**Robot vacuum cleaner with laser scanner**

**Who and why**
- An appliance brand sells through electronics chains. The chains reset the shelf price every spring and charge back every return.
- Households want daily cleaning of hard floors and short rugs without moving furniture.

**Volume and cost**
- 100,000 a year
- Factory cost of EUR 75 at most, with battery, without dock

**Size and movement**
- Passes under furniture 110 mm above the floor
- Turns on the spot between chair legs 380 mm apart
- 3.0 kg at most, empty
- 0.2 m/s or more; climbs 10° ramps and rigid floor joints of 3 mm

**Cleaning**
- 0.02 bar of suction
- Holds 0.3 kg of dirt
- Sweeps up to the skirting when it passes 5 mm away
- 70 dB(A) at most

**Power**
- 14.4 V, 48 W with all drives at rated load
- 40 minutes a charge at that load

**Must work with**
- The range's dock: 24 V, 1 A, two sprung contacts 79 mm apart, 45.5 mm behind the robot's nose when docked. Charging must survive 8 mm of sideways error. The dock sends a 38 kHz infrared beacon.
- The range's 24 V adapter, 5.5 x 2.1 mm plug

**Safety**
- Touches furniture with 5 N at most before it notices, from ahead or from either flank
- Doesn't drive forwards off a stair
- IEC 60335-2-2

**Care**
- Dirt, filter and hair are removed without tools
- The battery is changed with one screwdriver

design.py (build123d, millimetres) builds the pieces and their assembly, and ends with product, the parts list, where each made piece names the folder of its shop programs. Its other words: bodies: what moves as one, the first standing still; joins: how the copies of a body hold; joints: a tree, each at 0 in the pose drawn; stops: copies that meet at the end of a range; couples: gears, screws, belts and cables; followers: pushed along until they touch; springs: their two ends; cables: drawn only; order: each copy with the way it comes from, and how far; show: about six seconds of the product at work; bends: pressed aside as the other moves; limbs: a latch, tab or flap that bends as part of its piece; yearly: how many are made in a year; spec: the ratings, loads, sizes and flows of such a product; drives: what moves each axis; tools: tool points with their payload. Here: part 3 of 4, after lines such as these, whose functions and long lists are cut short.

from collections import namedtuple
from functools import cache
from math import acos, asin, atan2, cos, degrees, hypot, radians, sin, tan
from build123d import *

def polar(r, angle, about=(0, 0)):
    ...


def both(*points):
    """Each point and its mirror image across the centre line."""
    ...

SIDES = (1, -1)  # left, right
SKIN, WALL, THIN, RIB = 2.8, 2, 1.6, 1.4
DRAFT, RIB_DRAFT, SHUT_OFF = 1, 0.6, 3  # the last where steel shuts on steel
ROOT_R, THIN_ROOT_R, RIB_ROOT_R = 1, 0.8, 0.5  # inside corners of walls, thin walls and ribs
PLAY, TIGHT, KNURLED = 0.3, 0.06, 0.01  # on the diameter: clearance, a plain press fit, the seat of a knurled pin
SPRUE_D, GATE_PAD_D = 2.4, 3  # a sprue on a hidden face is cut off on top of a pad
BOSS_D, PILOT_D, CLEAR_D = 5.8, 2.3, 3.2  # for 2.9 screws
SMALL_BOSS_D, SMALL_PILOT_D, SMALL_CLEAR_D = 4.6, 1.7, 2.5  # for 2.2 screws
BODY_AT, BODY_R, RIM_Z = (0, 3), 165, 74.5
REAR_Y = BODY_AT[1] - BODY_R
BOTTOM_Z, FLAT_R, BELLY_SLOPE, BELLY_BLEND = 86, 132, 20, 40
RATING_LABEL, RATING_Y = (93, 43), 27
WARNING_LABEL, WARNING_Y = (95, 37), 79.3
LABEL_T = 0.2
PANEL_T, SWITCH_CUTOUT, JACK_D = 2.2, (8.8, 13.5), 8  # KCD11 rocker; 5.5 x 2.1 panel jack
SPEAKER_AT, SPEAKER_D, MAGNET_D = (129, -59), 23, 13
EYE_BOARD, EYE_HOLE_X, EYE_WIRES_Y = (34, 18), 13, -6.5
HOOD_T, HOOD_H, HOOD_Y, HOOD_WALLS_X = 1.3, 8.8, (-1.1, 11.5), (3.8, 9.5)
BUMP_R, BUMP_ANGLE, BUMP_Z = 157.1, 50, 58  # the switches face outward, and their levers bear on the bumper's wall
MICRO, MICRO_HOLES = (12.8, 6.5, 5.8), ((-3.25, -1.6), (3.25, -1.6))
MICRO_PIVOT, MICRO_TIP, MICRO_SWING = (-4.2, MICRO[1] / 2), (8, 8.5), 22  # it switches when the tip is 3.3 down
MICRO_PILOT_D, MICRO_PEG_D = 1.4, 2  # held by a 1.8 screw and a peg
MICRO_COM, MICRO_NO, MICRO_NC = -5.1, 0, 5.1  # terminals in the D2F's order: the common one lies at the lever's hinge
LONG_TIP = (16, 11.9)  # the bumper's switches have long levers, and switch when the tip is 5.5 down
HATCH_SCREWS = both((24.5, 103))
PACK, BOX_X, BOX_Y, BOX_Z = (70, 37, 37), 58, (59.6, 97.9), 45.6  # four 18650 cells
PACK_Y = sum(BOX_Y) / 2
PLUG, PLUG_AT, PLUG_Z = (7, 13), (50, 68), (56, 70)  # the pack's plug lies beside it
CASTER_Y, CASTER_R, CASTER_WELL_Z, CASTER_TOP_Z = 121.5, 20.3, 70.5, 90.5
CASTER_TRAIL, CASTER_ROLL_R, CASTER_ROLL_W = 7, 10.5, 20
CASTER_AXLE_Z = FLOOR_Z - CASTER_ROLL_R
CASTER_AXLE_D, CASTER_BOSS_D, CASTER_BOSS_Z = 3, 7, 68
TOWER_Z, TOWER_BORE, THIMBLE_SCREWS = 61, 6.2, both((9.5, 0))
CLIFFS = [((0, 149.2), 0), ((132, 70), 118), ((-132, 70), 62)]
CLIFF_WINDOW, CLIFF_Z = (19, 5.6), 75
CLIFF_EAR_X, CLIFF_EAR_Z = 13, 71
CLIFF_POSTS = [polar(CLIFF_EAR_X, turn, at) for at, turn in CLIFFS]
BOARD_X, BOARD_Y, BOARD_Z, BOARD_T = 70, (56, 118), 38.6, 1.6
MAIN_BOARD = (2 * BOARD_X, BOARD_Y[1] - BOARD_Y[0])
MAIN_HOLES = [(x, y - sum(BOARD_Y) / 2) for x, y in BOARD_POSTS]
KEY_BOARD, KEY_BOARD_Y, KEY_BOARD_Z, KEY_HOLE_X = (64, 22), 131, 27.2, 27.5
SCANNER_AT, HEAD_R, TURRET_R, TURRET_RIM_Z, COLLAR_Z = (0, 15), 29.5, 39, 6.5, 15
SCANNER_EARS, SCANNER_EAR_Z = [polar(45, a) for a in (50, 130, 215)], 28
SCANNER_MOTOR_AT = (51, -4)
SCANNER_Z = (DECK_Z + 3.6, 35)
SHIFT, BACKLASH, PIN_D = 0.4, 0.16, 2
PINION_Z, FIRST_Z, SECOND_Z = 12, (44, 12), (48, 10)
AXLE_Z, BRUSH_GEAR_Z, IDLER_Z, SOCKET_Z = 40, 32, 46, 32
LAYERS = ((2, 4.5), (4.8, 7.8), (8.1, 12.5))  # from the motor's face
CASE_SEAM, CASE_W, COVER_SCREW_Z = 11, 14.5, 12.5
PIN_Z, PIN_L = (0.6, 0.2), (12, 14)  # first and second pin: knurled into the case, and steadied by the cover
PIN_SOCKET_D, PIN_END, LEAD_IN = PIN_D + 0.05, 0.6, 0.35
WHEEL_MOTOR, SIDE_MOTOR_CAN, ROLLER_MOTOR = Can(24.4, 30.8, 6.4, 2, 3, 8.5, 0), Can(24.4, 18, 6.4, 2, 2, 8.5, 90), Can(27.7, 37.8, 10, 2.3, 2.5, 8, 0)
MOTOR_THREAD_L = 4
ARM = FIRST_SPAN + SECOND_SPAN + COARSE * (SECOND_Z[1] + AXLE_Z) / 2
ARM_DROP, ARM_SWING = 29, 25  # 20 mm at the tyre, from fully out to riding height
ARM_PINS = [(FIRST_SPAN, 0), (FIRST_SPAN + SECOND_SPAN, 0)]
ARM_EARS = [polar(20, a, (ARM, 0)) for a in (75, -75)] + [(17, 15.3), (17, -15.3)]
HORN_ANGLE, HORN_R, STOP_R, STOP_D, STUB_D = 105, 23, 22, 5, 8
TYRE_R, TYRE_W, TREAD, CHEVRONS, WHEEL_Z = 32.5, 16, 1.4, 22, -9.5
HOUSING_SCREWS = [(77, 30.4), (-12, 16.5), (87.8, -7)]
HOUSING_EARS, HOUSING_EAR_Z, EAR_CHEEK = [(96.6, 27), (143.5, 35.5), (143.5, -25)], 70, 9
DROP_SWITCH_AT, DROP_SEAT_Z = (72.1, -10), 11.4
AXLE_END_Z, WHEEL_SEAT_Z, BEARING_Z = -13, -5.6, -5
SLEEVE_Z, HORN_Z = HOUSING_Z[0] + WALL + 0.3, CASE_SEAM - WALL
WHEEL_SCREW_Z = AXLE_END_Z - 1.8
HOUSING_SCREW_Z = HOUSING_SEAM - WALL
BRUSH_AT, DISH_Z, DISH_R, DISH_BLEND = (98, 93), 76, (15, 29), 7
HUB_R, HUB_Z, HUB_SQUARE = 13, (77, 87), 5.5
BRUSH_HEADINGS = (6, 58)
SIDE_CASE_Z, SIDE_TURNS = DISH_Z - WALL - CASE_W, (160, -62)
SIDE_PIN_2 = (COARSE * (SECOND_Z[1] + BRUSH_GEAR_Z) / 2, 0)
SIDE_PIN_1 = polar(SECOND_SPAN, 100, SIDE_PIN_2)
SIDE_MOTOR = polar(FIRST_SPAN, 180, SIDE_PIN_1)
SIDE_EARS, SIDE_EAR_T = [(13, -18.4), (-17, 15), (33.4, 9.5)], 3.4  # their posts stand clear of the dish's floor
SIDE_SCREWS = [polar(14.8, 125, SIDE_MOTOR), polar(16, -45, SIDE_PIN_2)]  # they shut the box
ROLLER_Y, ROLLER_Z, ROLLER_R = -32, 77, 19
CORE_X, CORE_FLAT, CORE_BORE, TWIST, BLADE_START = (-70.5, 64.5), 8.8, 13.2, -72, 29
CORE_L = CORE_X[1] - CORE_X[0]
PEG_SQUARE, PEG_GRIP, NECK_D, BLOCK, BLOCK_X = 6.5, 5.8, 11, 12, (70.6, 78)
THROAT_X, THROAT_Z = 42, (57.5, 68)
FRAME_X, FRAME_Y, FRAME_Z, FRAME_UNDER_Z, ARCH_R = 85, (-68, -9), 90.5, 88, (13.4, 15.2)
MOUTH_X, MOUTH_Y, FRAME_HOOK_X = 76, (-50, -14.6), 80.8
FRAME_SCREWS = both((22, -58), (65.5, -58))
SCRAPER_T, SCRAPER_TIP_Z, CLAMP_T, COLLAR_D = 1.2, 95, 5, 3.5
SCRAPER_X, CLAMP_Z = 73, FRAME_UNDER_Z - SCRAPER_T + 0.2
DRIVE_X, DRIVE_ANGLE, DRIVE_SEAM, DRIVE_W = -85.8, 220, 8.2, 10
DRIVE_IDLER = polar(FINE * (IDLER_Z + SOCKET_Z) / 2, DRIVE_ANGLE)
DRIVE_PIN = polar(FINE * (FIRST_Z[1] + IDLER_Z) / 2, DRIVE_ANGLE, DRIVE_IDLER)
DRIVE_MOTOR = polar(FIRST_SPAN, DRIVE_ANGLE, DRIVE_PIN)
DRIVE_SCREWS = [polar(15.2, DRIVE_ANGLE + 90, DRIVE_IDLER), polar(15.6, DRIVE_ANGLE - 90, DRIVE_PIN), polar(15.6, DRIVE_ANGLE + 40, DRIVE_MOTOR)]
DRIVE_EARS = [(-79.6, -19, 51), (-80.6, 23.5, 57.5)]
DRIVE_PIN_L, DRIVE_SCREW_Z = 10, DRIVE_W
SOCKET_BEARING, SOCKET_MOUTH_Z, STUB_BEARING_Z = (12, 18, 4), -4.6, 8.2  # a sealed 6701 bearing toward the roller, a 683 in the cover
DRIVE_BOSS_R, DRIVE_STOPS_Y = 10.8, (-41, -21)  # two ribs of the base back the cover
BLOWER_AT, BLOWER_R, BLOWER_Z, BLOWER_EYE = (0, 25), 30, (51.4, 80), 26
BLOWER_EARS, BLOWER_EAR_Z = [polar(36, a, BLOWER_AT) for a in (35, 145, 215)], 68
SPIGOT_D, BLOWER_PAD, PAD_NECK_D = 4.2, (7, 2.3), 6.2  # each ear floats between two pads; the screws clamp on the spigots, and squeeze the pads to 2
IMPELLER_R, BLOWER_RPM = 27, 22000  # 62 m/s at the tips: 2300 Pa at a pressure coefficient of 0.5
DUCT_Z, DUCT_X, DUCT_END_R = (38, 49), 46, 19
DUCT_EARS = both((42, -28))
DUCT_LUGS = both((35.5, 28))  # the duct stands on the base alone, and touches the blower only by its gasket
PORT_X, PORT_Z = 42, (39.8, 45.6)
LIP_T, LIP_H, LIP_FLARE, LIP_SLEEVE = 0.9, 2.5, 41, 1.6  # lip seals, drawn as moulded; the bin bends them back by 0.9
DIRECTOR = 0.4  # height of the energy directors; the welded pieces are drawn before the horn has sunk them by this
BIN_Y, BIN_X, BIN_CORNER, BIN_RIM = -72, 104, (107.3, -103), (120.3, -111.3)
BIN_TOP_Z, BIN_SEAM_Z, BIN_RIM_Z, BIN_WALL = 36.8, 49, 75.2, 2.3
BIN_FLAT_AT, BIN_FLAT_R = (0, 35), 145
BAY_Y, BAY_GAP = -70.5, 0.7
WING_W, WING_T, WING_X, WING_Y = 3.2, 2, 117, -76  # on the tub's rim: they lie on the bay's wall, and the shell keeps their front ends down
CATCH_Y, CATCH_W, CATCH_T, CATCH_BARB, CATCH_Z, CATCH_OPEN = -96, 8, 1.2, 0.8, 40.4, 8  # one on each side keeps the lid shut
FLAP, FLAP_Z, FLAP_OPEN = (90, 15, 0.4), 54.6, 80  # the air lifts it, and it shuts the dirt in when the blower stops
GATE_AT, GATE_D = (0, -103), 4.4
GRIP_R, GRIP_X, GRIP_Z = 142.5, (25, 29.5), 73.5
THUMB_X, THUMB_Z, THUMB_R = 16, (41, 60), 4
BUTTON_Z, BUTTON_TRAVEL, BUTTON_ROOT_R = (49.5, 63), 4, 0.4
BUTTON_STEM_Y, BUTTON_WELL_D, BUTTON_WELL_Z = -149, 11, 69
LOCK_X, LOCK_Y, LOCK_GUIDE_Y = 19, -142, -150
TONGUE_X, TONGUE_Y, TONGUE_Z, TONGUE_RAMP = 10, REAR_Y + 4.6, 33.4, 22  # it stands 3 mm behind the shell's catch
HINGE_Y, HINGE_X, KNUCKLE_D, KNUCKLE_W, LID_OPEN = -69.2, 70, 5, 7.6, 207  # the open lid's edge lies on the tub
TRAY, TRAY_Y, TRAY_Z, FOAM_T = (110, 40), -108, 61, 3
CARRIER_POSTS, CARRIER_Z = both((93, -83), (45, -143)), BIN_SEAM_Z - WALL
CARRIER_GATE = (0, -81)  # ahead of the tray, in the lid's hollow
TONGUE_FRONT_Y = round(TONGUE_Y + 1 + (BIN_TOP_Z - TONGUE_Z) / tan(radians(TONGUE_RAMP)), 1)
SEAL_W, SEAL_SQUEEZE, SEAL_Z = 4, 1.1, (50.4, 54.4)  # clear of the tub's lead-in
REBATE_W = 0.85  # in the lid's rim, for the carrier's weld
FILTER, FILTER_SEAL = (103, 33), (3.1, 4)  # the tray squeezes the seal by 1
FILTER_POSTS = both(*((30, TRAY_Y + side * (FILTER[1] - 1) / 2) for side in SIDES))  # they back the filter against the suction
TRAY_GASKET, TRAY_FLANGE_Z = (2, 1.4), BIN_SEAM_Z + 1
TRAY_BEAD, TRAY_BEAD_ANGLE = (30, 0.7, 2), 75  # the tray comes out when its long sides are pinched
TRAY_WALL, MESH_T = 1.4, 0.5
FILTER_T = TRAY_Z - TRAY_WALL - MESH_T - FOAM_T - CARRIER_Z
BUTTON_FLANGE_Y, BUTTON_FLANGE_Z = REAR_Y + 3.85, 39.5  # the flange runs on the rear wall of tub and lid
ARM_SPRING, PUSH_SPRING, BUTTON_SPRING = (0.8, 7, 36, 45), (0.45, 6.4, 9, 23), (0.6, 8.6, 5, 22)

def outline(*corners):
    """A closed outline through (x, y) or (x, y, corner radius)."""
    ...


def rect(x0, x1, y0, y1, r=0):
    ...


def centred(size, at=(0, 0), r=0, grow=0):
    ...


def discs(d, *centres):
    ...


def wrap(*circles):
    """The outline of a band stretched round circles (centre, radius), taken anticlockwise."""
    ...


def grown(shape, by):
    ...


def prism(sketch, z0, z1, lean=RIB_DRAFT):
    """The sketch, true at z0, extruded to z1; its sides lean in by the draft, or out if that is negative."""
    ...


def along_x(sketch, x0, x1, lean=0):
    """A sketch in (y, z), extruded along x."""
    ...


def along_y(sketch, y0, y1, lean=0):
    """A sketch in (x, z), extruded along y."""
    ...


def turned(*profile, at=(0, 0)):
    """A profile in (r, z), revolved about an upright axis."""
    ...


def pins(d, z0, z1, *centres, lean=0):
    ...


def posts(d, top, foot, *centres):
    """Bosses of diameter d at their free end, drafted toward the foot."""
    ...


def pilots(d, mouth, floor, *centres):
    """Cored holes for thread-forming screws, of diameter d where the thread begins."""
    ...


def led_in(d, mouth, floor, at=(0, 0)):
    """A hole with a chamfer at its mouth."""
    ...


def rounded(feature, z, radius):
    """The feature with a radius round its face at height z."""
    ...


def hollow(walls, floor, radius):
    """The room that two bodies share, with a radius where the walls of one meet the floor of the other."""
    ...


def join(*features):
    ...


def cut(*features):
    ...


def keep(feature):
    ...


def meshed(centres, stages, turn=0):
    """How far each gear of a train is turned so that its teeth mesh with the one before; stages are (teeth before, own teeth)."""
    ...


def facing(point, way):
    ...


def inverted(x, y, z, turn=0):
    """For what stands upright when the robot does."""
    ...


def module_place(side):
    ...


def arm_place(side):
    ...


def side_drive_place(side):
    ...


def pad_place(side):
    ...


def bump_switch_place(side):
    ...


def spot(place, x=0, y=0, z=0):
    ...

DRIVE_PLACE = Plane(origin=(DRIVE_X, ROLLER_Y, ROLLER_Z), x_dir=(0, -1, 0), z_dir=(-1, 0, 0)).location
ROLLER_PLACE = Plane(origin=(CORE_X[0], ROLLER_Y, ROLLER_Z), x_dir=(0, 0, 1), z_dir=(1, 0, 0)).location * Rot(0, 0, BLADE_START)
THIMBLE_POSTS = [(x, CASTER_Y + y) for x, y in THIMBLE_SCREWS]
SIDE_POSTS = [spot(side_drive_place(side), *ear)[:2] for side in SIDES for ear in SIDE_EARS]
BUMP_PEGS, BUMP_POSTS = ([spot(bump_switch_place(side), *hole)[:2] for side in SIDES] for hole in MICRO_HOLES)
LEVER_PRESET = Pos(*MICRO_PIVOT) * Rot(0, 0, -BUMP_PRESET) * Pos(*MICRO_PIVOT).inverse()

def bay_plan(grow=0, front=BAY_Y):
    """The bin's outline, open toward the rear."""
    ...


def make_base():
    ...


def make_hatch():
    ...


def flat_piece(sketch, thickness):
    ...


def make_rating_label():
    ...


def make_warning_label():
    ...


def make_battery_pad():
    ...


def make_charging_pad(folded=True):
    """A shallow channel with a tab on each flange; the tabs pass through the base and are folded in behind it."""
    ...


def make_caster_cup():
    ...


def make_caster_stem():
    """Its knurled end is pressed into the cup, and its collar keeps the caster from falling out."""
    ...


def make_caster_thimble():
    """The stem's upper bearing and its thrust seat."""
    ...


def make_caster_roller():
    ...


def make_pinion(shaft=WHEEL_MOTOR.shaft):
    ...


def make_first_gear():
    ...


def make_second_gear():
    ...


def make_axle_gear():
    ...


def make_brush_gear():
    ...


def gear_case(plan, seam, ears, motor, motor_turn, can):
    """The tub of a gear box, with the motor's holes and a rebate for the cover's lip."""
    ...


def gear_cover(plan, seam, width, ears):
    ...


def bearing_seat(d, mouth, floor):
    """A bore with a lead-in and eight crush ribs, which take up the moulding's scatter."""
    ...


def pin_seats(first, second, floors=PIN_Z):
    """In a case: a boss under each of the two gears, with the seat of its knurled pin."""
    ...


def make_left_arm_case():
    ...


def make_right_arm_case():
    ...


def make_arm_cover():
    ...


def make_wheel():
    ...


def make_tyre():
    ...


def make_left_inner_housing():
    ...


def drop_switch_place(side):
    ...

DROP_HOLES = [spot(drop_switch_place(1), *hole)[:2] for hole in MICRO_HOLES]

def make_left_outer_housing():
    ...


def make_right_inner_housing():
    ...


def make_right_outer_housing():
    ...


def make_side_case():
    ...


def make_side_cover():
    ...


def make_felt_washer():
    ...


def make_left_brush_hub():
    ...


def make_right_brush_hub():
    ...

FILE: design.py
@cache
def make_scraper():
    y, z, t = MOUTH_Y[0] + 0.15, FRAME_UNDER_Z, SCRAPER_T
    section = outline((-60.6, z), (-60.6, z - t), (y + t, z - t, 1.4), (y + t + 0.2, FRAME_Z, 4), (y + 3.6, SCRAPER_TIP_Z - 0.4), (y + 2.9, SCRAPER_TIP_Z),
                      (y + 0.1, FRAME_Z + 0.3, 4), (y, z))
    with BuildPart() as scraper:
        add(along_x(section, -SCRAPER_X, SCRAPER_X))
        cut(pins(COLLAR_D + 0.1, z - 2, z + 1, *FRAME_SCREWS))
    return scraper.part


@cache
def make_clamp_bar():
    z = CLAMP_Z
    with BuildPart() as bar:
        add(prism(rect(-SCRAPER_X, SCRAPER_X, -60.7, MOUTH_Y[0] - 1, 1), z, z - WALL, 0))
        join(pins(SMALL_BOSS_D, z - 1, z - CLAMP_T, *FRAME_SCREWS, lean=DRAFT))
        join(pins(COLLAR_D, z, FRAME_UNDER_Z, *FRAME_SCREWS, lean=DRAFT))  # the collars limit the squeeze
        cut(pilots(SMALL_PILOT_D, FRAME_UNDER_Z, z - CLAMP_T, *FRAME_SCREWS))
    return bar.part


def drive_plan(grow):
    return wrap(((0, 0), 11.4 + grow), (DRIVE_IDLER, 14.2 + grow)) + wrap((DRIVE_IDLER, 14.2 + grow), (DRIVE_MOTOR, 14.2 + grow))


@cache
def make_drive_case():
    with BuildPart() as case:
        add(gear_case(drive_plan, DRIVE_SEAM, discs(SMALL_BOSS_D + 0.6, *DRIVE_SCREWS), DRIVE_MOTOR, DRIVE_ANGLE, ROLLER_MOTOR))
        join(posts(SMALL_BOSS_D, DRIVE_SEAM, 1, *DRIVE_SCREWS) & prism(drive_plan(-0.3), -1, CASE_W, 0))
        join(pins(2 * DRIVE_BOSS_R, 0.5, -SOCKET_BEARING[2], lean=DRAFT))
        pin_seats(DRIVE_PIN, DRIVE_IDLER, [PIN_Z[0]] * 2)
        for x, y, z in DRIVE_EARS:  # forked feet, each on a rib
            u, v, w = ROLLER_Y - y, z - ROLLER_Z, DRIVE_X - x
            join(prism(rect(u - 4.4, u + 4.4, v - 2.4, v), 0.5, w - 3.4))
            join(prism(rect(u - 4.5, u + (14 if y > 0 else 4.5), v - 2.5, v + 0.1) - drive_plan(-0.6), DRIVE_SEAM, 0))
            cut(along_y(wrap(((u, w), CLEAR_D / 2), ((u, w - 9), CLEAR_D / 2 + 0.2)), v - 3, v + 1))
        cut(bearing_seat(SOCKET_BEARING[1], -SOCKET_BEARING[2], 0), pins(16.4, 0, THIN, lean=2), pilots(SMALL_PILOT_D, DRIVE_SEAM, 1.6, *DRIVE_SCREWS))
    return case.part

@cache
def make_drive_cover():
    mouth, floor, ends = LAYERS[1][1] + 0.15, STUB_BEARING_Z + 3, PIN_Z[0] + DRIVE_PIN_L
    with BuildPart() as cover:
        add(gear_cover(drive_plan, DRIVE_SEAM, DRIVE_W, discs(SMALL_BOSS_D + 0.6, *DRIVE_SCREWS)))
        cut(pins(SMALL_BOSS_D + 2, DRIVE_SEAM - 1, DRIVE_SEAM, *DRIVE_SCREWS))
        join(pins(SMALL_BOSS_D + 0.3, DRIVE_SEAM, DRIVE_W - 0.5, *DRIVE_SCREWS), pins(5, mouth, ends + 0.3, DRIVE_PIN, DRIVE_IDLER), pins(10.2, mouth, floor + 1.6))
        cut(*[led_in(PIN_SOCKET_D, mouth, CASE_W, at) for at in (DRIVE_PIN, DRIVE_IDLER)], pins(SMALL_CLEAR_D, 0, CASE_W, *DRIVE_SCREWS))
        cut(bearing_seat(7, mouth, floor), pins(5.4, floor, floor + 0.6))
    return cover.part


# ---------------------------------------------------------------- duct


def duct_plan(grow):
    way = degrees(atan2(DUCT_X - DUCT_END_R, BLOWER_AT[1] - BAY_Y))
    rear = BAY_Y - grow
    nose = polar(DUCT_END_R + grow, way, BLOWER_AT)
    return outline((-DUCT_X - grow, rear), (DUCT_X + grow, rear), nose, (-nose[0], nose[1])) + discs(2 * (DUCT_END_R + grow), BLOWER_AT)


def duct_window():
    return along_y(rect(-PORT_X, PORT_X, *PORT_Z, 2), BAY_Y - 1, BAY_Y + THIN + 0.6)


@cache
def make_duct():
    z0, z1 = DUCT_Z
    with BuildPart() as duct:
        add(prism(duct_plan(0), z0, z1, -RIB_DRAFT))
        keep(prism(rect(-60, 60, BAY_Y, 100), z0, z1, 0))
        join(prism(Sketch() + [wrap(((x, y), 4.2), ((0.45 * x, y), 6)) for x, y in DUCT_EARS + DUCT_LUGS], z1 - THIN, z1, 0))
        cut(rounded(prism(duct_plan(-THIN) & rect(-60, 60, BAY_Y + THIN, 100), z0, z1 - THIN), z1 - THIN, THIN_ROOT_R))
        cut(duct_window(), pins(BLOWER_EYE, z1 - 3, z1 + 1, BLOWER_AT), pins(SMALL_CLEAR_D, z1 - 3, z1 + 1, *DUCT_EARS, *DUCT_LUGS))
    return duct.part


def director(plan, z, way):
    """The ridge from which an ultrasonic weld melts: it stands on the face at z, round the plan's outline."""
    tip = z + way * DIRECTOR
    return prism(plan(0.32), z, tip, 30) - prism(plan(-0.32), z, tip, -30)


@cache
def make_duct_cover():
    z = DUCT_Z[0] - DIRECTOR
    plan = lambda grow: duct_plan(grow) & rect(-60, 60, BAY_Y - grow, 100)
    with BuildPart() as cover:
        add(prism(plan(0), z, z - THIN, 0))
        join(prism(plan(-THIN - 0.15) - plan(-THIN - 0.15 - RIB), z - 0.5, z + 1.4, 0), director(lambda grow: plan(grow - THIN / 2), z, 1))
    return cover.part


def gasket(half_x, z):
    """A sleeve that is glued into an opening, and a thin lip that flares toward the bin; the suction presses it on."""
    opening = lambda grow: centred((2 * half_x, z[1] - z[0]), r=2 + grow, grow=grow)
    knee = LIP_T * tan(radians(LIP_FLARE / 2))
    with BuildPart() as seal:
        join(prism(opening(-0.02), 0, -LIP_SLEEVE, 0), prism(opening(-0.02), 0, LIP_H, -LIP_FLARE))
        cut(prism(opening(-LIP_T), knee, -LIP_SLEEVE, 0), prism(opening(-LIP_T), knee, LIP_H, -LIP_FLARE))
    return seal.part


def make_port_gasket():
    return gasket(PORT_X, PORT_Z)


def make_throat_gasket():
    return gasket(THROAT_X, THROAT_Z)


def make_blower_gasket():
    return flat_piece(discs(BLOWER_EYE + 7) - discs(BLOWER_EYE + 1), 3.3)


@cache
def make_blower_pad():
    """A top hat; z = 0 lies on the blower's ear, and the neck lines half of the ear's hole."""
    r, neck, bore, sunk = BLOWER_PAD[0] / 2 + 0.7, PAD_NECK_D / 2, SPIGOT_D / 2, (BLOWER_PAD[1] - WALL) / 2
    return turned((bore, -0.9), (neck, -0.9), (neck, -sunk), (r, -sunk), (r, WALL + sunk), (bore, WALL + sunk))


# ---------------------------------------------------------------- dust bin


def bin_plan(inset):
    return bay_plan(-inset, BIN_Y - inset) & discs(2 * (BODY_R - inset), BODY_AT)


def dust_plan(inset):
    return bin_plan(BIN_WALL + inset) - lock_plan(BIN_WALL + inset)


def lock_plan(grow):
    """The room in which the button slides."""
    return rect(-LOCK_X - grow, LOCK_X + grow, -180 - grow, LOCK_Y + grow, 2 + grow)


@cache
def bin_belly(inset):
    """The bin's underside: flat in front, and sloping down to the rim behind an arc."""
    (x, y), far = BIN_FLAT_AT, 3.6  # the slope runs on past the rim, this many times its width
    with BuildPart() as body:
        loft([Pos(x, y, BOTTOM_Z - inset) * discs(2 * BIN_FLAT_R),
              Pos(x, y - far * (y - BODY_AT[1]), BOTTOM_Z - inset - far * (BOTTOM_Z - BIN_RIM_Z)) * discs(2 * BIN_FLAT_R + 2 * far * (BODY_R - BIN_FLAT_R))],
              ruled=True)
    return body.part


def grip_plan(grow):
    (x0, x1), y = GRIP_X, BODY_AT[1] - GRIP_R + WALL
    with BuildSketch() as plan:
        add(outline((x0 + grow - 1, y + 5), (-x0 - grow + 1, y + 5), (-x1 - grow, REAR_Y), (x1 + grow, REAR_Y)))
        add(discs(2 * (BODY_R - 2.6 + grow / 2), BODY_AT) - discs(2 * (GRIP_R - grow), BODY_AT), mode=Mode.INTERSECT)
        fillet([v for v in plan.vertices() if abs(v.X) > x0 / 2], 3.5 + grow / 2)
    return plan.sketch


def knuckle(x0, x1, way):
    """A hinge lug on the front wall of the tub (way 1) or the lid (way -1)."""
    web = outline((HINGE_Y, BIN_SEAM_Z + way * 0.1), (BIN_Y - 0.8, BIN_SEAM_Z + way * 0.1), (BIN_Y - 0.8, BIN_SEAM_Z + way * 4.2),
                  (HINGE_Y + 0.8, BIN_SEAM_Z + way * (KNUCKLE_D / 2 - 0.2)))
    return along_x(web + discs(KNUCKLE_D, (HINGE_Y, BIN_SEAM_Z)), x0, x1)


def hinge_holes(d):
    return [along_x(discs(d, (HINGE_Y, BIN_SEAM_Z)), side * (HINGE_X - 10), side * 150) for side in SIDES]


def bin_mouth(reach=1):
    return along_y(rect(-THROAT_X, THROAT_X, *THROAT_Z, 2), BIN_Y + reach, BIN_Y - 3)


def button_window():
    x, low, top = THUMB_X + PLAY, THUMB_Z[0] - PLAY, THUMB_Z[1] + BUTTON_TRAVEL + PLAY
    half = [(x, low, THUMB_R), (x + 0.2, BIN_SEAM_Z), (x, top, THUMB_R)]
    return along_y(outline(*half, *[(-c[0], *c[1:]) for c in half[::-1]]), REAR_Y + 5, -200)


def catch_place(side):
    """On the bin's side wall: X points outward and Y along the wall."""
    slant = atan2(BIN_CORNER[0] - BIN_X, BIN_Y - BIN_CORNER[1])
    return Pos(side * (BIN_X + (BIN_Y - CATCH_Y) * tan(slant)), CATCH_Y) * Rot(0, 0, side * degrees(slant) + 180 * (side < 0))


def catch_width():
    return prism(rect(-1, WING_W + 3, -CATCH_W / 2, CATCH_W / 2), BIN_SEAM_Z + WING_T + 1, BIN_TOP_Z, SHUT_OFF)


def catch_slot(side, top):
    """The way through the wing for the steel that forms the arm's inner face and its barb."""
    root, z, lean = WING_W - CATCH_T, BIN_SEAM_Z + WING_T + 1, tan(radians(RIB_DRAFT))
    inner, x = root - CATCH_BARB - 0.35, lambda at: root + (at - BIN_SEAM_Z) * lean
    back = lambda at: inner - (at - CATCH_Z) * tan(radians(SHUT_OFF))
    return catch_place(side) * (along_y(outline((back(z), z), (x(z), z), (x(top), top), (back(top), top)), -CATCH_W, CATCH_W) & catch_width())


def catch(side):
    """A springy arm on the wing, with a barb and a finger tab."""
    root, z, top, under = WING_W - CATCH_T, BIN_SEAM_Z, BIN_TOP_Z + 0.2, CATCH_Z - 0.05
    tip, lean = root - CATCH_BARB - 0.3, (z - under) * tan(radians(RIB_DRAFT))
    arm = outline((root, z), (WING_W, z), (WING_W + lean, CATCH_Z - 1), (WING_W + 1.9, top + 0.7), (WING_W + 1.2, top), (root, CATCH_Z - 2.4), (tip, under - 0.3),
                  (tip, under), (root - lean, under))
    return catch_place(side) * (along_y(arm, -CATCH_W, CATCH_W) & catch_width())


def wings():
    z, plan = BIN_SEAM_Z, (bay_plan(WING_W, BIN_Y + WING_W) - bay_plan(-1.5, BIN_Y - 1.5)) & rect(-WING_X, WING_X, REAR_Y, WING_Y)
    with BuildPart() as wing:
        join(prism(plan, z, z + WING_T - 0.6, 0), prism(plan, z + WING_T - 0.6, z + WING_T, 45))
        cut(along_x(outline((WING_Y + 1, z + WING_T - 1.2), (WING_Y - 4, z + WING_T), (WING_Y + 1, z + WING_T + 1)), -150, 150))  # a lead-in
    return wing.part


def tub_rooms(out):
    """The dust's room, round the grip and the button's shaft, and the shaft itself."""
    z, floor = BIN_SEAM_Z, GRIP_Z - BIN_WALL
    shaft = prism(lock_plan(BIN_WALL), z, out, -0.5)
    on_rim = lambda edge: abs(hypot(edge.center().X, edge.center().Y - BODY_AT[1]) - BODY_R + BIN_WALL) < 0.5
    with BuildPart() as dust:
        add(prism(bin_plan(BIN_WALL), z, out))
        cut(prism(grip_plan(BIN_WALL), floor, out, -DRAFT), shaft)
        uprights = dust.edges().filter_by(on_rim).filter_by(lambda edge: edge.bounding_box().size.Z > 15)
        roots = dust.edges().filter_by_position(Axis.Z, floor - 0.1, floor + 0.1).filter_by(lambda edge: shaft.distance_to(edge @ 0.5) < 0.01)
        fillet(uprights + roots, ROOT_R)
    return [hollow(dust.part, bin_belly(BIN_WALL), THIN_ROOT_R), rounded(prism(lock_plan(0) & bin_plan(BIN_WALL), z, floor), floor, THIN_ROOT_R)]


@cache
def make_bin_tub():
    z, out, stem = BIN_SEAM_Z, BOTTOM_Z + 1, (0, BUTTON_STEM_Y)
    with BuildPart() as tub:
        join(posts(BUTTON_WELL_D + 3, BUTTON_Z[1] + BUTTON_TRAVEL, GRIP_Z, stem))
        join(prism(rect(-0.6, 0.6, LOCK_Y + 1, LOCK_Y + 10), GRIP_Z - 6, out, -DRAFT))
        # Gussets of the button's well, and a pair of ribs on each side that guide the button
        gussets = [centred(size, stem) for size in ((BUTTON_WELL_D + 9, 1.2), (1.2, BUTTON_WELL_D + 5))]
        join(*[prism(gusset, BUTTON_WELL_Z - 1, GRIP_Z, -DRAFT) for gusset in gussets])
        guides = [rect(side * (LOCK_X - 2.6), side * (LOCK_X + 1), y - 0.6, y + 0.6) for side in SIDES for y in (LOCK_GUIDE_Y - 1.9, LOCK_GUIDE_Y + 1.9)]
        join(*[prism(guide, BUTTON_Z[0] + THIN + BUTTON_TRAVEL + 0.4, GRIP_Z, -0.5) for guide in guides])
        keep(prism(bin_plan(BIN_WALL / 2), z, out) & bin_belly(BIN_WALL / 2))
        join((prism(bin_plan(0), z, out) & bin_belly(0)) - tub_rooms(out))
        join(*[knuckle(side * (HINGE_X - 0.2 - KNUCKLE_W), side * (HINGE_X - 0.2), 1) for side in SIDES])
        join(wings())
        cut(*[catch_slot(side, z) for side in SIDES])
        join(*[catch(side) for side in SIDES])
        r = GATE_D / 2
        cut(turned((r - 1.2, out), (r, BOTTOM_Z - 0.4), (r + 0.4, BOTTOM_Z - 0.4), (r + 2.6, out), at=GATE_AT))  # the ring round the gate
        cut(prism(grip_plan(0), GRIP_Z, out, -DRAFT), pins(BUTTON_WELL_D, BUTTON_WELL_Z, out, stem, lean=-DRAFT), pins(5.8, z, out, stem))
        cut(prism(dust_plan(-0.7), z, z + 2, 25))  # leads the lid's seal in
        cut(bin_mouth(), button_window(), *hinge_holes(PIN_D + 0.2))
    return tub.part


def lid_port(reach=1):
    return along_y(rect(-PORT_X, PORT_X, *PORT_Z, 2), BIN_Y + reach, BIN_Y - 3)


@cache
def make_bin_lid():
    z, top, ledge = BIN_SEAM_Z, BIN_TOP_Z, CARRIER_Z - DIRECTOR
    with BuildPart() as lid:
        add(prism(bin_plan(0), z, top))
        cut(rounded(prism(bin_plan(BIN_WALL) - (lock_plan(BIN_WALL) - lock_plan(0)), z, top + BIN_WALL), top + BIN_WALL, ROOT_R))
        cut(prism(dust_plan(-REBATE_W), z, ledge, 0))
        join(*[catch_place(side) * prism(rect(-0.6, WING_W - CATCH_T - 0.2, y - 0.8, y + 0.8), z, CATCH_Z) for side in SIDES for y in (-1.7, 1.7)])  # for the barbs
        join(posts(3, ledge, top + 1, *CARRIER_POSTS), posts(3, ledge - 0.2, top + 1, *FILTER_POSTS))
        join(*[knuckle(side * (HINGE_X + 0.2), side * (HINGE_X + 0.2 + KNUCKLE_W), -1) for side in SIDES])
        cut(button_window(), lid_port(), *hinge_holes(PIN_D - KNURLED))
        # The tongue's slot leaves room behind it, as the lid swings forward when it opens
        cut(prism(rect(-TONGUE_X - 0.5, TONGUE_X + 0.5, TONGUE_Y - 1.65, TONGUE_FRONT_Y + 0.15, 0.3), top - 1, top + 3, 0))
    return lid.part


@cache
def make_filter_carrier():
    """The lid's floor, welded onto the ledge of its rebate all round, with a stepped skirt that backs the seal."""
    seat = SEAL_W - SEAL_SQUEEZE
    with BuildPart() as carrier:
        add(prism(dust_plan(0.1 - REBATE_W), BIN_SEAM_Z, CARRIER_Z, 0))
        join(director(lambda grow: dust_plan(0.05 - REBATE_W / 2 - grow), CARRIER_Z, -1), posts(GATE_PAD_D, CARRIER_Z - DIRECTOR, CARRIER_Z, CARRIER_GATE))
        join(prism(dust_plan(seat) - dust_plan(seat + RIB), BIN_SEAM_Z, SEAL_Z[1]), prism(dust_plan(seat - 1) - dust_plan(seat + 0.5), BIN_SEAM_Z, SEAL_Z[0], 0))
        cut(prism(centred(TRAY, (0, TRAY_Y), 3.1, 0.1), CARRIER_Z - 1, BIN_SEAM_Z + 1, 0))
    return carrier.part


def make_lid_seal():
    """A foam ring that is squeezed between the carrier's skirt and the tub."""
    with BuildSketch() as ring:
        add(dust_plan(-SEAL_SQUEEZE))
        fillet([v for v in ring.vertices() if abs(hypot(v.X, v.Y - BODY_AT[1]) - (BODY_R - BIN_WALL + SEAL_SQUEEZE)) < 0.01], ROOT_R + SEAL_SQUEEZE)
        add(dust_plan(SEAL_W - SEAL_SQUEEZE), mode=Mode.SUBTRACT)
    return flat_piece(ring.sketch, SEAL_Z[1] - SEAL_Z[0])


@cache
def make_filter_tray():
    at, pane, z = (0, TRAY_Y), (TRAY[0] - 14) / 3, TRAY_FLANGE_Z
    (length, height, depth), edge = TRAY_BEAD, TRAY[1] / 2
    crest = CARRIER_Z - (height - 0.1) / tan(radians(TRAY_BEAD_ANGLE))
    bead = [(edge - 0.4, CARRIER_Z), (edge + 0.1, CARRIER_Z), (edge + height, crest), (edge + height, crest - 0.2), (edge - 0.1, CARRIER_Z - depth + 0.1),
            (edge - 0.4, CARRIER_Z - depth + 0.1)]
    with BuildPart() as tray:
        add(prism(centred(TRAY, at, 3), z, CARRIER_Z - depth))
        join(prism(centred(TRAY, at, 6, 3), z, z + TRAY_WALL, 0), prism(centred(TRAY, at, 3), z, TRAY_Z))
        join(*[along_x(outline(*[(TRAY_Y + side * y, v) for y, v in bead]), -length / 2, length / 2) for side in SIDES])
        cut(prism(centred(TRAY, at, 1.6, -TRAY_WALL), CARRIER_Z - depth, TRAY_Z - TRAY_WALL))
        cut(*[prism(centred((pane, TRAY[1] - 9), (k * (pane + 2.5), TRAY_Y), 2), TRAY_Z - 2, TRAY_Z + 1, 0) for k in (-1, 0, 1)])
    return tray.part


def make_tray_gasket():
    return flat_piece(centred(TRAY, r=3 + TRAY_GASKET[0], grow=TRAY_GASKET[0]) - centred(TRAY, r=3), TRAY_GASKET[1])


def make_filter_seal():
    return flat_piece(centred(FILTER, r=3.1, grow=FILTER_SEAL[0]) - centred(FILTER, r=1), FILTER_SEAL[1])


def make_bin_flap():
    """Its upper edge, at y = 0, is glued above the tub's mouth."""
    return flat_piece(rect(-FLAP[0] / 2, FLAP[0] / 2, 0, FLAP[1], 1.5), FLAP[2])


def make_mesh():
    return flat_piece(centred(TRAY, r=1.6, grow=-TRAY_WALL - 0.3), MESH_T)


def make_foam_filter():
    return flat_piece(centred(TRAY, r=1.6, grow=-TRAY_WALL - 0.3), FOAM_T)


@cache
def make_bin_button():
    """A scooped thumb piece on a flange, with the stem that guides it and the ribbed tongue that locks the bin."""
    z0, z1 = BUTTON_Z
    y0, y1, stem, back = TONGUE_Y, TONGUE_FRONT_Y, (0, BUTTON_STEM_Y), BUTTON_FLANGE_Y + WALL
    with BuildPart() as button:
        add(along_y(rect(-THUMB_X, THUMB_X, *THUMB_Z, THUMB_R), back - 0.2, -170, DRAFT) & pins(2 * BODY_R - 0.4, TONGUE_Z, z1, BODY_AT))
        cut(along_x(outline((back - 0.2, z0), (back - 0.4, THUMB_Z[0] - 1), (back, THUMB_Z[0] - 1)), -LOCK_X, LOCK_X))
        flange = rect(-LOCK_X + 0.7, LOCK_X - 0.7, BUTTON_FLANGE_Y, back)
        join(prism(flange, z0, z1, 0.5), prism(flange, z0, BUTTON_FLANGE_Z + 0.6, 0.5), prism(grown(flange, -0.08), BUTTON_FLANGE_Z + 0.6, BUTTON_FLANGE_Z, 40))
        join(*[prism(rect(side * (LOCK_X - 4), side * (LOCK_X - 0.7), LOCK_GUIDE_Y - THIN / 2, LOCK_GUIDE_Y + THIN / 2), z0, z1) for side in SIDES])
        gusset = outline((BUTTON_FLANGE_Y + 1, z0), (LOCK_Y - 1, z0), (LOCK_Y - 1, z0 + 2.5), (BUTTON_FLANGE_Y + 3.8, z1), (BUTTON_FLANGE_Y + 1, z1))
        join(*[along_x(gusset, x - 2, x + 2) & prism(rect(x - THIN / 2, x + THIN / 2, -170, -130), z0, z1) for x in (-5.5, 5.5)])
        join(prism(rect(-LOCK_X + 0.7, LOCK_X - 0.7, BUTTON_FLANGE_Y + 0.5, LOCK_Y - 0.5), z0, z0 + THIN, 0))
        join(pins(5.6, z0 + 1, BUTTON_WELL_Z + 0.05, stem, lean=0.5))
        ramp = outline((y0, z0 + 0.5), (y1, z0 + 0.5), (y1 - 0.15, BIN_TOP_Z), (y0 + 1, TONGUE_Z), (y0 + 0.55, TONGUE_Z), (y0 + 0.15, TONGUE_Z + 0.4))
        comb = rect(-TONGUE_X, TONGUE_X, -170, y0 + 2.3) + [rect(x - 0.9, x + 0.9, -170, LOCK_Y) for x in (0.9 - TONGUE_X, 0, TONGUE_X - 0.9)]
        join(along_x(ramp, -11, 11) & prism(comb, z0 + 0.5, TONGUE_Z))
        # Fillets at the roots of the tongue, and where flange and gussets meet the shelf
        roots = [edge for z in (z0, z0 + THIN) for edge in button.edges().filter_by(Plane.XY).filter_by_position(Axis.Z, z - 0.1, z + 0.1)]
        fillet([edge for edge in roots if abs(edge.center().X) < LOCK_X - 4.5 and back - 0.3 < edge.center().Y < LOCK_Y - 0.7], BUTTON_ROOT_R)
        cut(along_y(rect(THIN - THUMB_X, THUMB_X - THIN, THUMB_Z[0] + THIN, THUMB_Z[1] - THIN, THUMB_R - 0.8), -166, BUTTON_FLANGE_Y - 0.2, 8))
        cut(pilots(PILOT_D, BUTTON_WELL_Z + 0.05, z0 + THIN + 2, stem))
    return button.part


# ---------------------------------------------------------------- boards


def board(size, holes):
    with BuildPart() as plate:
        with BuildSketch():
            RectangleRounded(*size, 2)
            with Locations(*holes):
                Circle(1.25, mode=Mode.SUBTRACT)
        extrude(amount=BOARD_T)
    return plate.part


def make_main_board():
    return board(MAIN_BOARD, MAIN_HOLES)


def make_key_board():
    return board(KEY_BOARD, both((KEY_HOLE_X, 0)))


def make_eye_board():
    return board(EYE_BOARD, both((EYE_HOLE_X, 0)))


@cache
def make_eye_hood():
    """Three black tunnels, so that neither receiver sees the LED or its glare on the window; z = 0 lies on the board."""
    (y0, y1), x = HOOD_Y, HOOD_WALLS_X[1]
    with BuildPart() as hood:
        add(prism(rect(-x - HOOD_T / 2, x + HOOD_T / 2, y0 - HOOD_T, y1), 0, HOOD_H + HOOD_T, 0.5))
        keep(prism(rect(-2 * x, 2 * x, -y1, y1), 0, HOOD_H + HOOD_T, SHUT_OFF))  # the mouths lean
        fillet(hood.edges().filter_by(Axis.Y).group_by(Axis.Z)[-1], RIB_ROOT_R + HOOD_T)
        join(prism(centred((2 * EYE_HOLE_X + 6, 7.2), (0, 1.4), 1), 0, HOOD_T, 0))
        fillet(hood.edges(Select.NEW).filter_by(Axis.Y).group_by(Axis.Z)[-1], RIB_ROOT_R)
        walls = [-x, -HOOD_WALLS_X[0], *HOOD_WALLS_X]
        tunnels = [rect(a + HOOD_T / 2 - 0.08, b - HOOD_T / 2 + 0.08, y0, y1 + 1, RIB_ROOT_R + 0.2) for a, b in zip(walls, walls[1:])]
        cut(*[rounded(prism(tunnel, 0, HOOD_H, 0.5), HOOD_H, RIB_ROOT_R) for tunnel in tunnels])
        cut(pins(SMALL_CLEAR_D, 0, HOOD_T, *both((EYE_HOLE_X, 0))))
    return hood.part


# ---------------------------------------------------------------- bought parts


@cache
def make_screw(d, length, head_d, head_h, tapping=True):
    """A pan head screw with a cross recess."""
    tip = [(0, -length), (0.1 * d, -length), (d / 2, 0.8 * d - length)] if tapping else [(0, -length), (0.38 * d, -length), (d / 2, 0.12 * d - length)]
    with BuildPart() as screw:
        add(turned(*tip, (d / 2, 0), (head_d / 2, 0), (head_d / 2, 0.55 * head_h), (0.33 * head_d, head_h), (0, head_h)))
        cut(prism(centred((0.55 * head_d, 0.13 * head_d)) + centred((0.13 * head_d, 0.55 * head_d)), 0.45 * head_h, head_h + 0.1, 0))
    return screw.part


@cache
def make_pin(d, length):
    return turned((0, 0), (0.4 * d, 0), (d / 2, 0.1 * d), (d / 2, length - 0.1 * d), (0.4 * d, length), (0, length))


@cache
def make_ring(bore, d, length):
    """A washer, a bearing's ring, or the room that a coil spring takes."""
    return flat_piece(discs(d) - discs(bore), length)


@cache
def make_motor(can, tail=0):
    """The can of a brushed motor, with its two tapped holes, its terminals and, on a tail, the encoder's board."""
    d, length, nose = can[:3]
    with BuildPart() as motor:
        add(turned((0, 1.5), (nose / 2, 1.5), (nose / 2, 0), (d / 2, 0, 1), (d / 2, -length, 0.6), (0, -length)))
        if tail:
            join(pins(d - 2, -length - 1, -length - 2.6), prism(centred((4, 11), (d / 2 - 3.6, 0)), -length - 2.6, -length - tail, 0))
        join(*[prism(Rot(0, 0, can.tag_angle) * centred((0.6, 2.4), (side * (d / 2 - 3.4), 0)), -length, -length - 2.4, 0) for side in SIDES])
        cut(pins(can.shaft + 0.04, -length - 3, 2), pins(can.screw, -MOTOR_THREAD_L, 1, (0, can.screw_r), (0, -can.screw_r)))
    return motor.part


@cache
def make_rotor(can, tail=0):
    """A motor's shaft, with the encoder's magnet on a tail."""
    with BuildPart() as rotor:
        add(pins(can.shaft, -can.length - tail, LAYERS[0][1] + 0.1))
        if tail:
            join(pins(11, -can.length - 3.4, -can.length - tail))
    return rotor.part


@cache
def make_microswitch():
    with BuildPart() as switch:
        add(prism(centred(MICRO[:2]), -MICRO[2] / 2, MICRO[2] / 2, 0))
        join(*[prism(centred((0.6, 3), (x, -MICRO[1] / 2 - 1.5)), -0.5, 0.5, 0) for x in (MICRO_COM, MICRO_NO, MICRO_NC)])
        cut(pins(MICRO_PEG_D + 0.1, -3, 3, *MICRO_HOLES))
    return switch.part


@cache
def make_switch_lever(tip):
    (x0, y0), (x1, y1) = MICRO_PIVOT, tip
    return flat_piece(Pos(0, 0, -2) * outline((x0 - 1.6, y0), (x0, y0), (x1, y1 - 0.3), (x1, y1), (x0 - 0.1, y0 + 0.3), (x0 - 1.6, y0 + 0.3)), 4)


@cache
def make_cliff_sensor():
    with BuildPart() as sensor:
        add(prism(centred(CLIFF_WINDOW, r=1.4, grow=-0.1), 0, 3.6, 0))
        ear, z = (CLIFF_EAR_X, 0), CLIFF_EAR_Z - CLIFF_Z
        join(prism(centred(CLIFF_WINDOW, r=2.2, grow=0.8), 0, z - THIN, 0), prism(wrap(((8, 0), 3), (ear, 2.5)), z, z - THIN, 0))
        cut(prism(centred((0.8, 8)), 3, 4, 0), pins(SMALL_CLEAR_D, z, z - THIN, ear))
    return sensor.part


@cache
def make_battery():
    with BuildPart() as pack:
        add(along_x(rect(-PACK[1] / 2, PACK[1] / 2, 0, PACK[2], 9), -PACK[0] / 2, PACK[0] / 2))
    return pack.part


@cache
def make_battery_plug():
    """A plug in its socket, with the latch that a thumb presses."""
    length = PLUG_Z[1] - PLUG_Z[0]
    with BuildPart() as plug:
        add(prism(centred(PLUG, r=0.5), 0, 0.6 * length, 0))
        join(prism(centred(PLUG, grow=-0.8), 0, length, 0), prism(centred((2.4, 3), (PLUG[0] / 2 - 0.2, 0)), 0.4 * length, length - 1, 0))
    return plug.part


@cache
def make_blower():
    """The scroll of a radial blower with its motor; z = 0 is the inlet face."""
    height, ear_z = BLOWER_Z[1] - BLOWER_Z[0], BLOWER_EAR_Z - BLOWER_Z[0]
    local = lambda points: [(x - BLOWER_AT[0], y - BLOWER_AT[1]) for x, y in points]
    with BuildPart() as blower:
        add(prism(discs(2 * BLOWER_R) + rect(0, 44, -BLOWER_R, -BLOWER_R + 22), 0, ear_z, 0))
        join(pins(36, ear_z, height), prism(Sketch() + [wrap((at, 5.2), ((0.7 * at[0], 0.7 * at[1]), 6)) for at in local(BLOWER_EARS)], ear_z - WALL, ear_z, 0))
        cut(prism(discs(2 * BLOWER_R - 3) + rect(0, 45, -BLOWER_R + 1.5, -BLOWER_R + 20.5), 2.8, ear_z - WALL, 0), pins(BLOWER_EYE, -1, 3),
            pins(3.04, 3, height - 2))
        cut(pins(PAD_NECK_D, 0, height, *local(BLOWER_EARS)))
    return blower.part


@cache
def make_impeller():
    z = BLOWER_EAR_Z - BLOWER_Z[0] - WALL - 0.8
    vane = outline(polar(11, 0), polar(19, 24), polar(IMPELLER_R, 40), polar(IMPELLER_R, 42.5), polar(19, 28), polar(11, 6))
    with BuildPart() as impeller:
        add(turned((0, 6), (3, 6), (6, z - 1.2), (IMPELLER_R + 0.1, z - 1.2), (IMPELLER_R + 0.1, z), (1.5, z), (1.5, z + 11), (0, z + 11)))
        join(*[prism(Rot(0, 0, a) * vane, 4.4, z - 1, 0) for a in range(0, 360, 40)])
    return impeller.part


@cache
def make_scanner():
    """The fixed part of the laser scanner, with the can of its belt drive's motor."""
    z0, z1 = SCANNER_Z
    with BuildPart() as scanner:
        add(prism(wrap(((0, 0), 36), (SCANNER_MOTOR_AT, 13.5)), z0, z1, 0))
        join(pins(24.4, z1, z1 + 12.5, SCANNER_MOTOR_AT),
             prism(Sketch() + [wrap((at, 4.4), ((0.7 * at[0], 0.7 * at[1]), 7)) for at in SCANNER_EARS], SCANNER_EAR_Z, SCANNER_EAR_Z + THIN, 0))
        cut(pins(30.1, z0, z1 - 2), pins(SMALL_CLEAR_D, z0, z1, *SCANNER_EARS))
    return scanner.part


@cache
def make_scanner_head():
    with BuildPart() as head:
        add(turned((0, WALL + 1), (HEAD_R, WALL + 1, 2), (HEAD_R, SCANNER_Z[0] - 0.6), (15, SCANNER_Z[0] - 0.6), (15, SCANNER_Z[1] - 2.05),
                   (0, SCANNER_Z[1] - 2.05)))
        cut(along_y(discs(7, (-11, 10.8)), 20, 40), along_y(discs(7.6, (9, 10.8)), 20, 40))
    return head.part


@cache
def make_speaker():
    return turned((0, 1.5), (8, 0.6), (9.5, 0.6), (9.5, 0), (SPEAKER_D / 2, 0), (SPEAKER_D / 2, 3), (MAGNET_D / 2, 4), (MAGNET_D / 2, 7), (0, 7))


@cache
def make_main_switch():
    with BuildPart() as switch:
        add(prism(centred(SWITCH_CUTOUT, grow=-0.1), -1.2, 0, 0))
        join(prism(centred((SWITCH_CUTOUT[0] - 0.2, SWITCH_CUTOUT[1] - 3.5)), -10, 0, 0))
        y, z = SWITCH_CUTOUT[1] / 2, -PANEL_T - 0.1
        wing = [(y - 2, -10), (y - 0.4, -9.4), (y + 0.5, z), (y - 0.3, z), (y - 1.1, -8.8), (y - 2, -8.8)]  # springs out behind the panel
        join(*[along_x(outline(*[(side * u, v) for u, v in wing]), -2.5, 2.5) for side in SIDES])
        join(prism(centred(SWITCH_CUTOUT, r=0.5, grow=0.9), 0, 1.4, 0), along_x(outline((-5, 1), (5, 1), (5, 3.6), (-1, 2), (-5, 1.8)), -3, 3))
        join(*[prism(centred((3.6, 0.6), (0, y)), -14, -10, 0) for y in (-2.6, 2.6)])
    return switch.part


@cache
def make_jack():
    return turned((0, -13), (3.25, -13), (3.25, -8), (4, -8), (4, 0), (5, 0), (5, 2), (2.8, 2), (2.8, -7), (1, -7), (1, 0.5), (0, 0.5))


@cache
def make_jack_nut():
    with BuildPart() as nut:
        with BuildSketch():
            RegularPolygon(5.5, 6, major_radius=False)
            Circle(JACK_D / 2, mode=Mode.SUBTRACT)
        extrude(amount=2)
    return nut.part


@cache
def make_filter():
    """Pleated paper in a card frame."""
    step = (FILTER[0] - 1) / 30
    zig = [(0.5 - FILTER[0] / 2 + step * k, 0.3 + (FILTER_T - 1.8) * (k % 2)) for k in range(31)]
    with BuildPart() as pack:
        add(prism(centred(FILTER, r=1) - centred(FILTER, grow=-1), 0, FILTER_T, 0))
        join(along_y(outline(*zig, *[(x, z + 1.2) for x, z in zig[::-1]]), 0.5 - FILTER[1] / 2, FILTER[1] / 2 - 0.5))
    return pack.part


# ---------------------------------------------------------------- assembly

UP, DOWN = (0, 0, 1), (0, 0, -1)
WHEEL_AXES = [(0, 0), *ARM_PINS, (ARM, 0)]
SIDE_AXES = [SIDE_MOTOR, SIDE_PIN_1, SIDE_PIN_2, (0, 0)]
DRIVE_AXES = [DRIVE_MOTOR, DRIVE_PIN, DRIVE_IDLER, (0, 0)]
WHEEL_STAGES = [(PINION_Z, FIRST_Z[0]), (FIRST_Z[1], SECOND_Z[0]), (SECOND_Z[1], AXLE_Z)]
SIDE_STAGES = [*WHEEL_STAGES[:2], (SECOND_Z[1], BRUSH_GEAR_Z)]
DRIVE_STAGES = [WHEEL_STAGES[0], (FIRST_Z[1], IDLER_Z), (IDLER_Z, SOCKET_Z)]


def train(place, axes, stages, last_turn):
    """The places of a train's gears, from the motor to the output."""
    turns = meshed(axes[::-1], [stage[::-1] for stage in stages[::-1]], last_turn)[::-1]
    return [place * Pos(*at) * Rot(0, 0, turn) for at, turn in zip(axes, turns)]


WHEEL_TRAINS = [train(arm_place(side), WHEEL_AXES, WHEEL_STAGES, 0) for side in SIDES]
SIDE_TRAINS = [train(side_drive_place(side), SIDE_AXES, SIDE_STAGES, heading - turn) for side, heading, turn in zip(SIDES, BRUSH_HEADINGS, SIDE_TURNS)]

DRIVE_TRAIN = train(DRIVE_PLACE, DRIVE_AXES, DRIVE_STAGES, 90 - BLADE_START)
TRAINS = [*WHEEL_TRAINS, *SIDE_TRAINS, DRIVE_TRAIN]
MOTOR_PLACES = [*map(arm_place, SIDES), *(side_drive_place(side) * Pos(*SIDE_MOTOR) for side in SIDES), DRIVE_PLACE * Pos(*DRIVE_MOTOR) * Rot(0, 0, DRIVE_ANGLE)]
HUB_PLACES = [Pos(side * BRUSH_AT[0], BRUSH_AT[1], HUB_Z[0]) * Rot(0, 0, heading) for side, heading in zip(SIDES, BRUSH_HEADINGS)]
CORE_PLACE = ROLLER_PLACE * Rot(0, 0, TWIST / 2)
IDLE_PLACE = ROLLER_PLACE * Pos(0, 0, CORE_L) * Rot(0, 0, 90 + TWIST) * Rot(180, 0, 0)
BLOCK_PLACE = Plane(origin=(BLOCK_X[0], ROLLER_Y, ROLLER_Z), x_dir=(0, 0, 1), z_dir=(1, 0, 0)).location
FLAP_PLACE = Pos(0, BIN_Y - BIN_WALL, BIN_SEAM_Z) * Rot(90 + RIB_DRAFT, 0, 0) * Pos(0, FLAP_Z - BIN_SEAM_Z)
SMALL_BEARING_PLACES = [BLOCK_PLACE * Pos(0, 0, 2), DRIVE_PLACE * Pos(0, 0, STUB_BEARING_Z)]
SWITCH_PLACES = [*(module_place(side) * drop_switch_place(side) for side in SIDES), *map(bump_switch_place, SIDES)]
SWITCH_SCREWS = [(module_place(side), (DROP_HOLES[1][0], side * DROP_HOLES[1][1]), DROP_SEAT_Z) for side in SIDES] + [(Location(), at, BUMP_Z) for at in BUMP_POSTS]


def arm_spring_ends(side):
    """Where the spring's eyes leave the horn and the housing's boss."""
    horn, post = Vector(*polar(HORN_R, HORN_ANGLE - ARM_DROP), HORN_Z + 1), Vector(*HOUSING_SCREWS[0], HORN_Z + 1)
    way = (post - horn).normalized()
    return [Vector(spot(module_place(side), p.X, side * p.Y, p.Z)) for p in (horn + way * 3, post - way * 2.45)]


ARM_SPRING_L = round((arm_spring_ends(1)[1] - arm_spring_ends(1)[0]).length, 1)


def make_spring(spring, length):
    return make_ring(spring[1] - 2 * spring[0], spring[1], length)


if __name__ == "__main__":
    small, longer_small = make_screw(2.2, 6.5, 4.2, 1.8), make_screw(2.2, 9.5, 4.2, 1.8)
    large, motor_screws = make_screw(2.9, 9.5, 5.5, 2.4), [make_screw(*size, False) for size in ((3, 5, 5.6, 2.4), (2, 4, 4, 1.6), (2.5, 5, 5, 2.1))]
    pad, eye_board, blower_pad, felt = make_charging_pad(), make_eye_board(), make_blower_pad(), make_felt_washer()
    assembly = Compound(children=[
        Location() * make_base(),  # Base-1
        Pos(0, RATING_Y, BOTTOM_Z - 2 * LABEL_T) * make_rating_label(),  # Rating label-1
        *[pad_place(side) * pad for side in SIDES],  # Charging pad
        *[Pos(*at, CLIFF_Z) * Rot(0, 0, turn) * make_cliff_sensor() for at, turn in CLIFFS],  # Cliff sensor
        *[inverted(*at, CLIFF_EAR_Z - THIN) * small for at in CLIFF_POSTS],  # Cliff sensor screw
        Pos(0, PACK_Y, BOX_Z) * make_battery(),  # Battery-1
        Pos(*PLUG_AT, PLUG_Z[0]) * make_battery_plug(),  # Battery plug-1
        Pos(0, PACK_Y, BOTTOM_Z - WALL - 2) * make_battery_pad(),  # Battery pad-1
        Location() * make_hatch(),  # Hatch-1
        Pos(0, WARNING_Y, BOTTOM_Z - LABEL_T) * make_warning_label(),  # Warning label-1
        *[Pos(*at, BOTTOM_Z - 1) * small for at in HATCH_SCREWS],  # Hatch screw
        Pos(0, CASTER_Y) * make_caster_cup(),  # Caster cup-1
        facing((CASTER_TRAIL, CASTER_Y, CASTER_AXLE_Z), (0, 1, 0)) * make_caster_roller(),  # Caster roller-1
        facing((CASTER_TRAIL, CASTER_Y - 13, CASTER_AXLE_Z), (0, 1, 0)) * make_pin(CASTER_AXLE_D, 26),  # Caster axle-1
        Pos(0, CASTER_Y) * make_caster_stem(),  # Caster stem-1
        Pos(0, CASTER_Y) * make_caster_thimble(),  # Caster thimble-1
        *[inverted(*at, TOWER_Z - WALL) * small for at in THIMBLE_POSTS],  # Caster screw

        module_place(1) * make_left_inner_housing(),  # Left inner housing-1
        module_place(1) * make_left_outer_housing(),  # Left outer housing-1
        module_place(-1) * make_right_inner_housing(),  # Right inner housing-1
        module_place(-1) * make_right_outer_housing(),  # Right outer housing-1
        *[module_place(side) * inverted(x, side * y, HOUSING_SCREW_Z) * longer_small for side in SIDES for x, y in HOUSING_SCREWS],  # Housing screw
        *[inverted(side * x, y, HOUSING_EAR_Z - 2.36) * large for side in SIDES for x, y in HOUSING_EARS],  # Module screw
        arm_place(1) * make_left_arm_case(),  # Left arm case-1
        arm_place(-1) * make_right_arm_case(),  # Right arm case-1
        *[arm_place(side) * make_arm_cover() for side in SIDES],  # Arm cover
        *[arm_place(side) * Pos(*at, COVER_SCREW_Z) * longer_small for side in SIDES for at in ARM_EARS],  # Arm screw
        *[facing(a, b - a) * make_spring(ARM_SPRING, ARM_SPRING_L) for a, b in map(arm_spring_ends, SIDES)],  # Arm spring
        *[place * make_motor(WHEEL_MOTOR, 6) for place in MOTOR_PLACES[:2]],  # Wheel motor
        *[gears[0] * make_rotor(WHEEL_MOTOR, 6) for gears in WHEEL_TRAINS],  # Wheel rotor
        *[place * Pos(0, side * WHEEL_MOTOR.screw_r, THIN) * motor_screws[0] for place in MOTOR_PLACES[:2] for side in SIDES],  # Wheel motor screw
        *[gears[0] * make_pinion() for gears in TRAINS[:4]],  # Pinion
        *[gears[1] * make_first_gear() for gears in TRAINS],  # First gear
        *[gears[2] * make_second_gear() for gears in TRAINS[:4]],  # Second gear
        *[gears[1] * Pos(0, 0, PIN_Z[0]) * make_pin(PIN_D, PIN_L[0]) for gears in TRAINS[:4]],  # Gear pin
        *[gears[2] * Pos(0, 0, PIN_Z[1]) * make_pin(PIN_D, PIN_L[1]) for gears in TRAINS[:4]],  # Second gear pin
        *[gears[3] * make_axle_gear() for gears in WHEEL_TRAINS],  # Axle gear
        *[gears[3] * Pos(0, 0, BEARING_Z) * make_ring(8, 10.6, 5) for gears in WHEEL_TRAINS],  # Wheel bearing inner ring
        *[gears[3] * Pos(0, 0, BEARING_Z) * make_ring(11, 16, 5) for gears in WHEEL_TRAINS],  # Wheel bearing outer ring
        *[gears[3] * make_wheel() for gears in WHEEL_TRAINS],  # Wheel
        *[gears[3] * Pos(0, 0, WHEEL_Z) * Rot(0, 180 * (side > 0), 0) * make_tyre() for side, gears in zip(SIDES, WHEEL_TRAINS)],  # Tyre
        *[gears[3] * inverted(0, 0, WHEEL_SCREW_Z) * large for gears in WHEEL_TRAINS],  # Wheel screw
        *[place * make_microswitch() for place in SWITCH_PLACES[:2]],  # Microswitch
        *[place * make_switch_lever(MICRO_TIP) for place in SWITCH_PLACES[:2]],  # Switch lever
        *[place * make_microswitch() for place in SWITCH_PLACES[2:]],  # Bumper switch
        *[place * LEVER_PRESET * make_switch_lever(LONG_TIP) for place in SWITCH_PLACES[2:]],  # Bumper switch lever
        *[place * inverted(*at, z - MICRO[2]) * make_screw(1.8, 10, 3.4, 1.5) for place, at, z in SWITCH_SCREWS],  # Switch screw

        *[side_drive_place(side) * make_side_case() for side in SIDES],  # Side case
        *[side_drive_place(side) * make_side_cover() for side in SIDES],  # Side cover
        *[side_drive_place(side) * Pos(*at, COVER_SCREW_Z) * small for side in SIDES for at in SIDE_SCREWS],  # Side cover screw
        *[inverted(*at, SIDE_CASE_Z + CASE_SEAM - SIDE_EAR_T) * longer_small for at in SIDE_POSTS],  # Side drive screw
        *[place * make_motor(SIDE_MOTOR_CAN) for place in MOTOR_PLACES[2:4]],  # Side motor
        *[gears[0] * make_rotor(SIDE_MOTOR_CAN) for gears in SIDE_TRAINS],  # Side rotor
        *[place * Pos(0, side * SIDE_MOTOR_CAN.screw_r, THIN) * motor_screws[1] for place in MOTOR_PLACES[2:4] for side in SIDES],  # Side motor screw
        *[gears[3] * make_brush_gear() for gears in SIDE_TRAINS],  # Brush gear
        *[place * Pos(0, 0, -1) * felt for place in HUB_PLACES],  # Felt washer
        HUB_PLACES[0] * make_left_brush_hub(),  # Left brush hub-1
        HUB_PLACES[1] * make_right_brush_hub(),  # Right brush hub-1
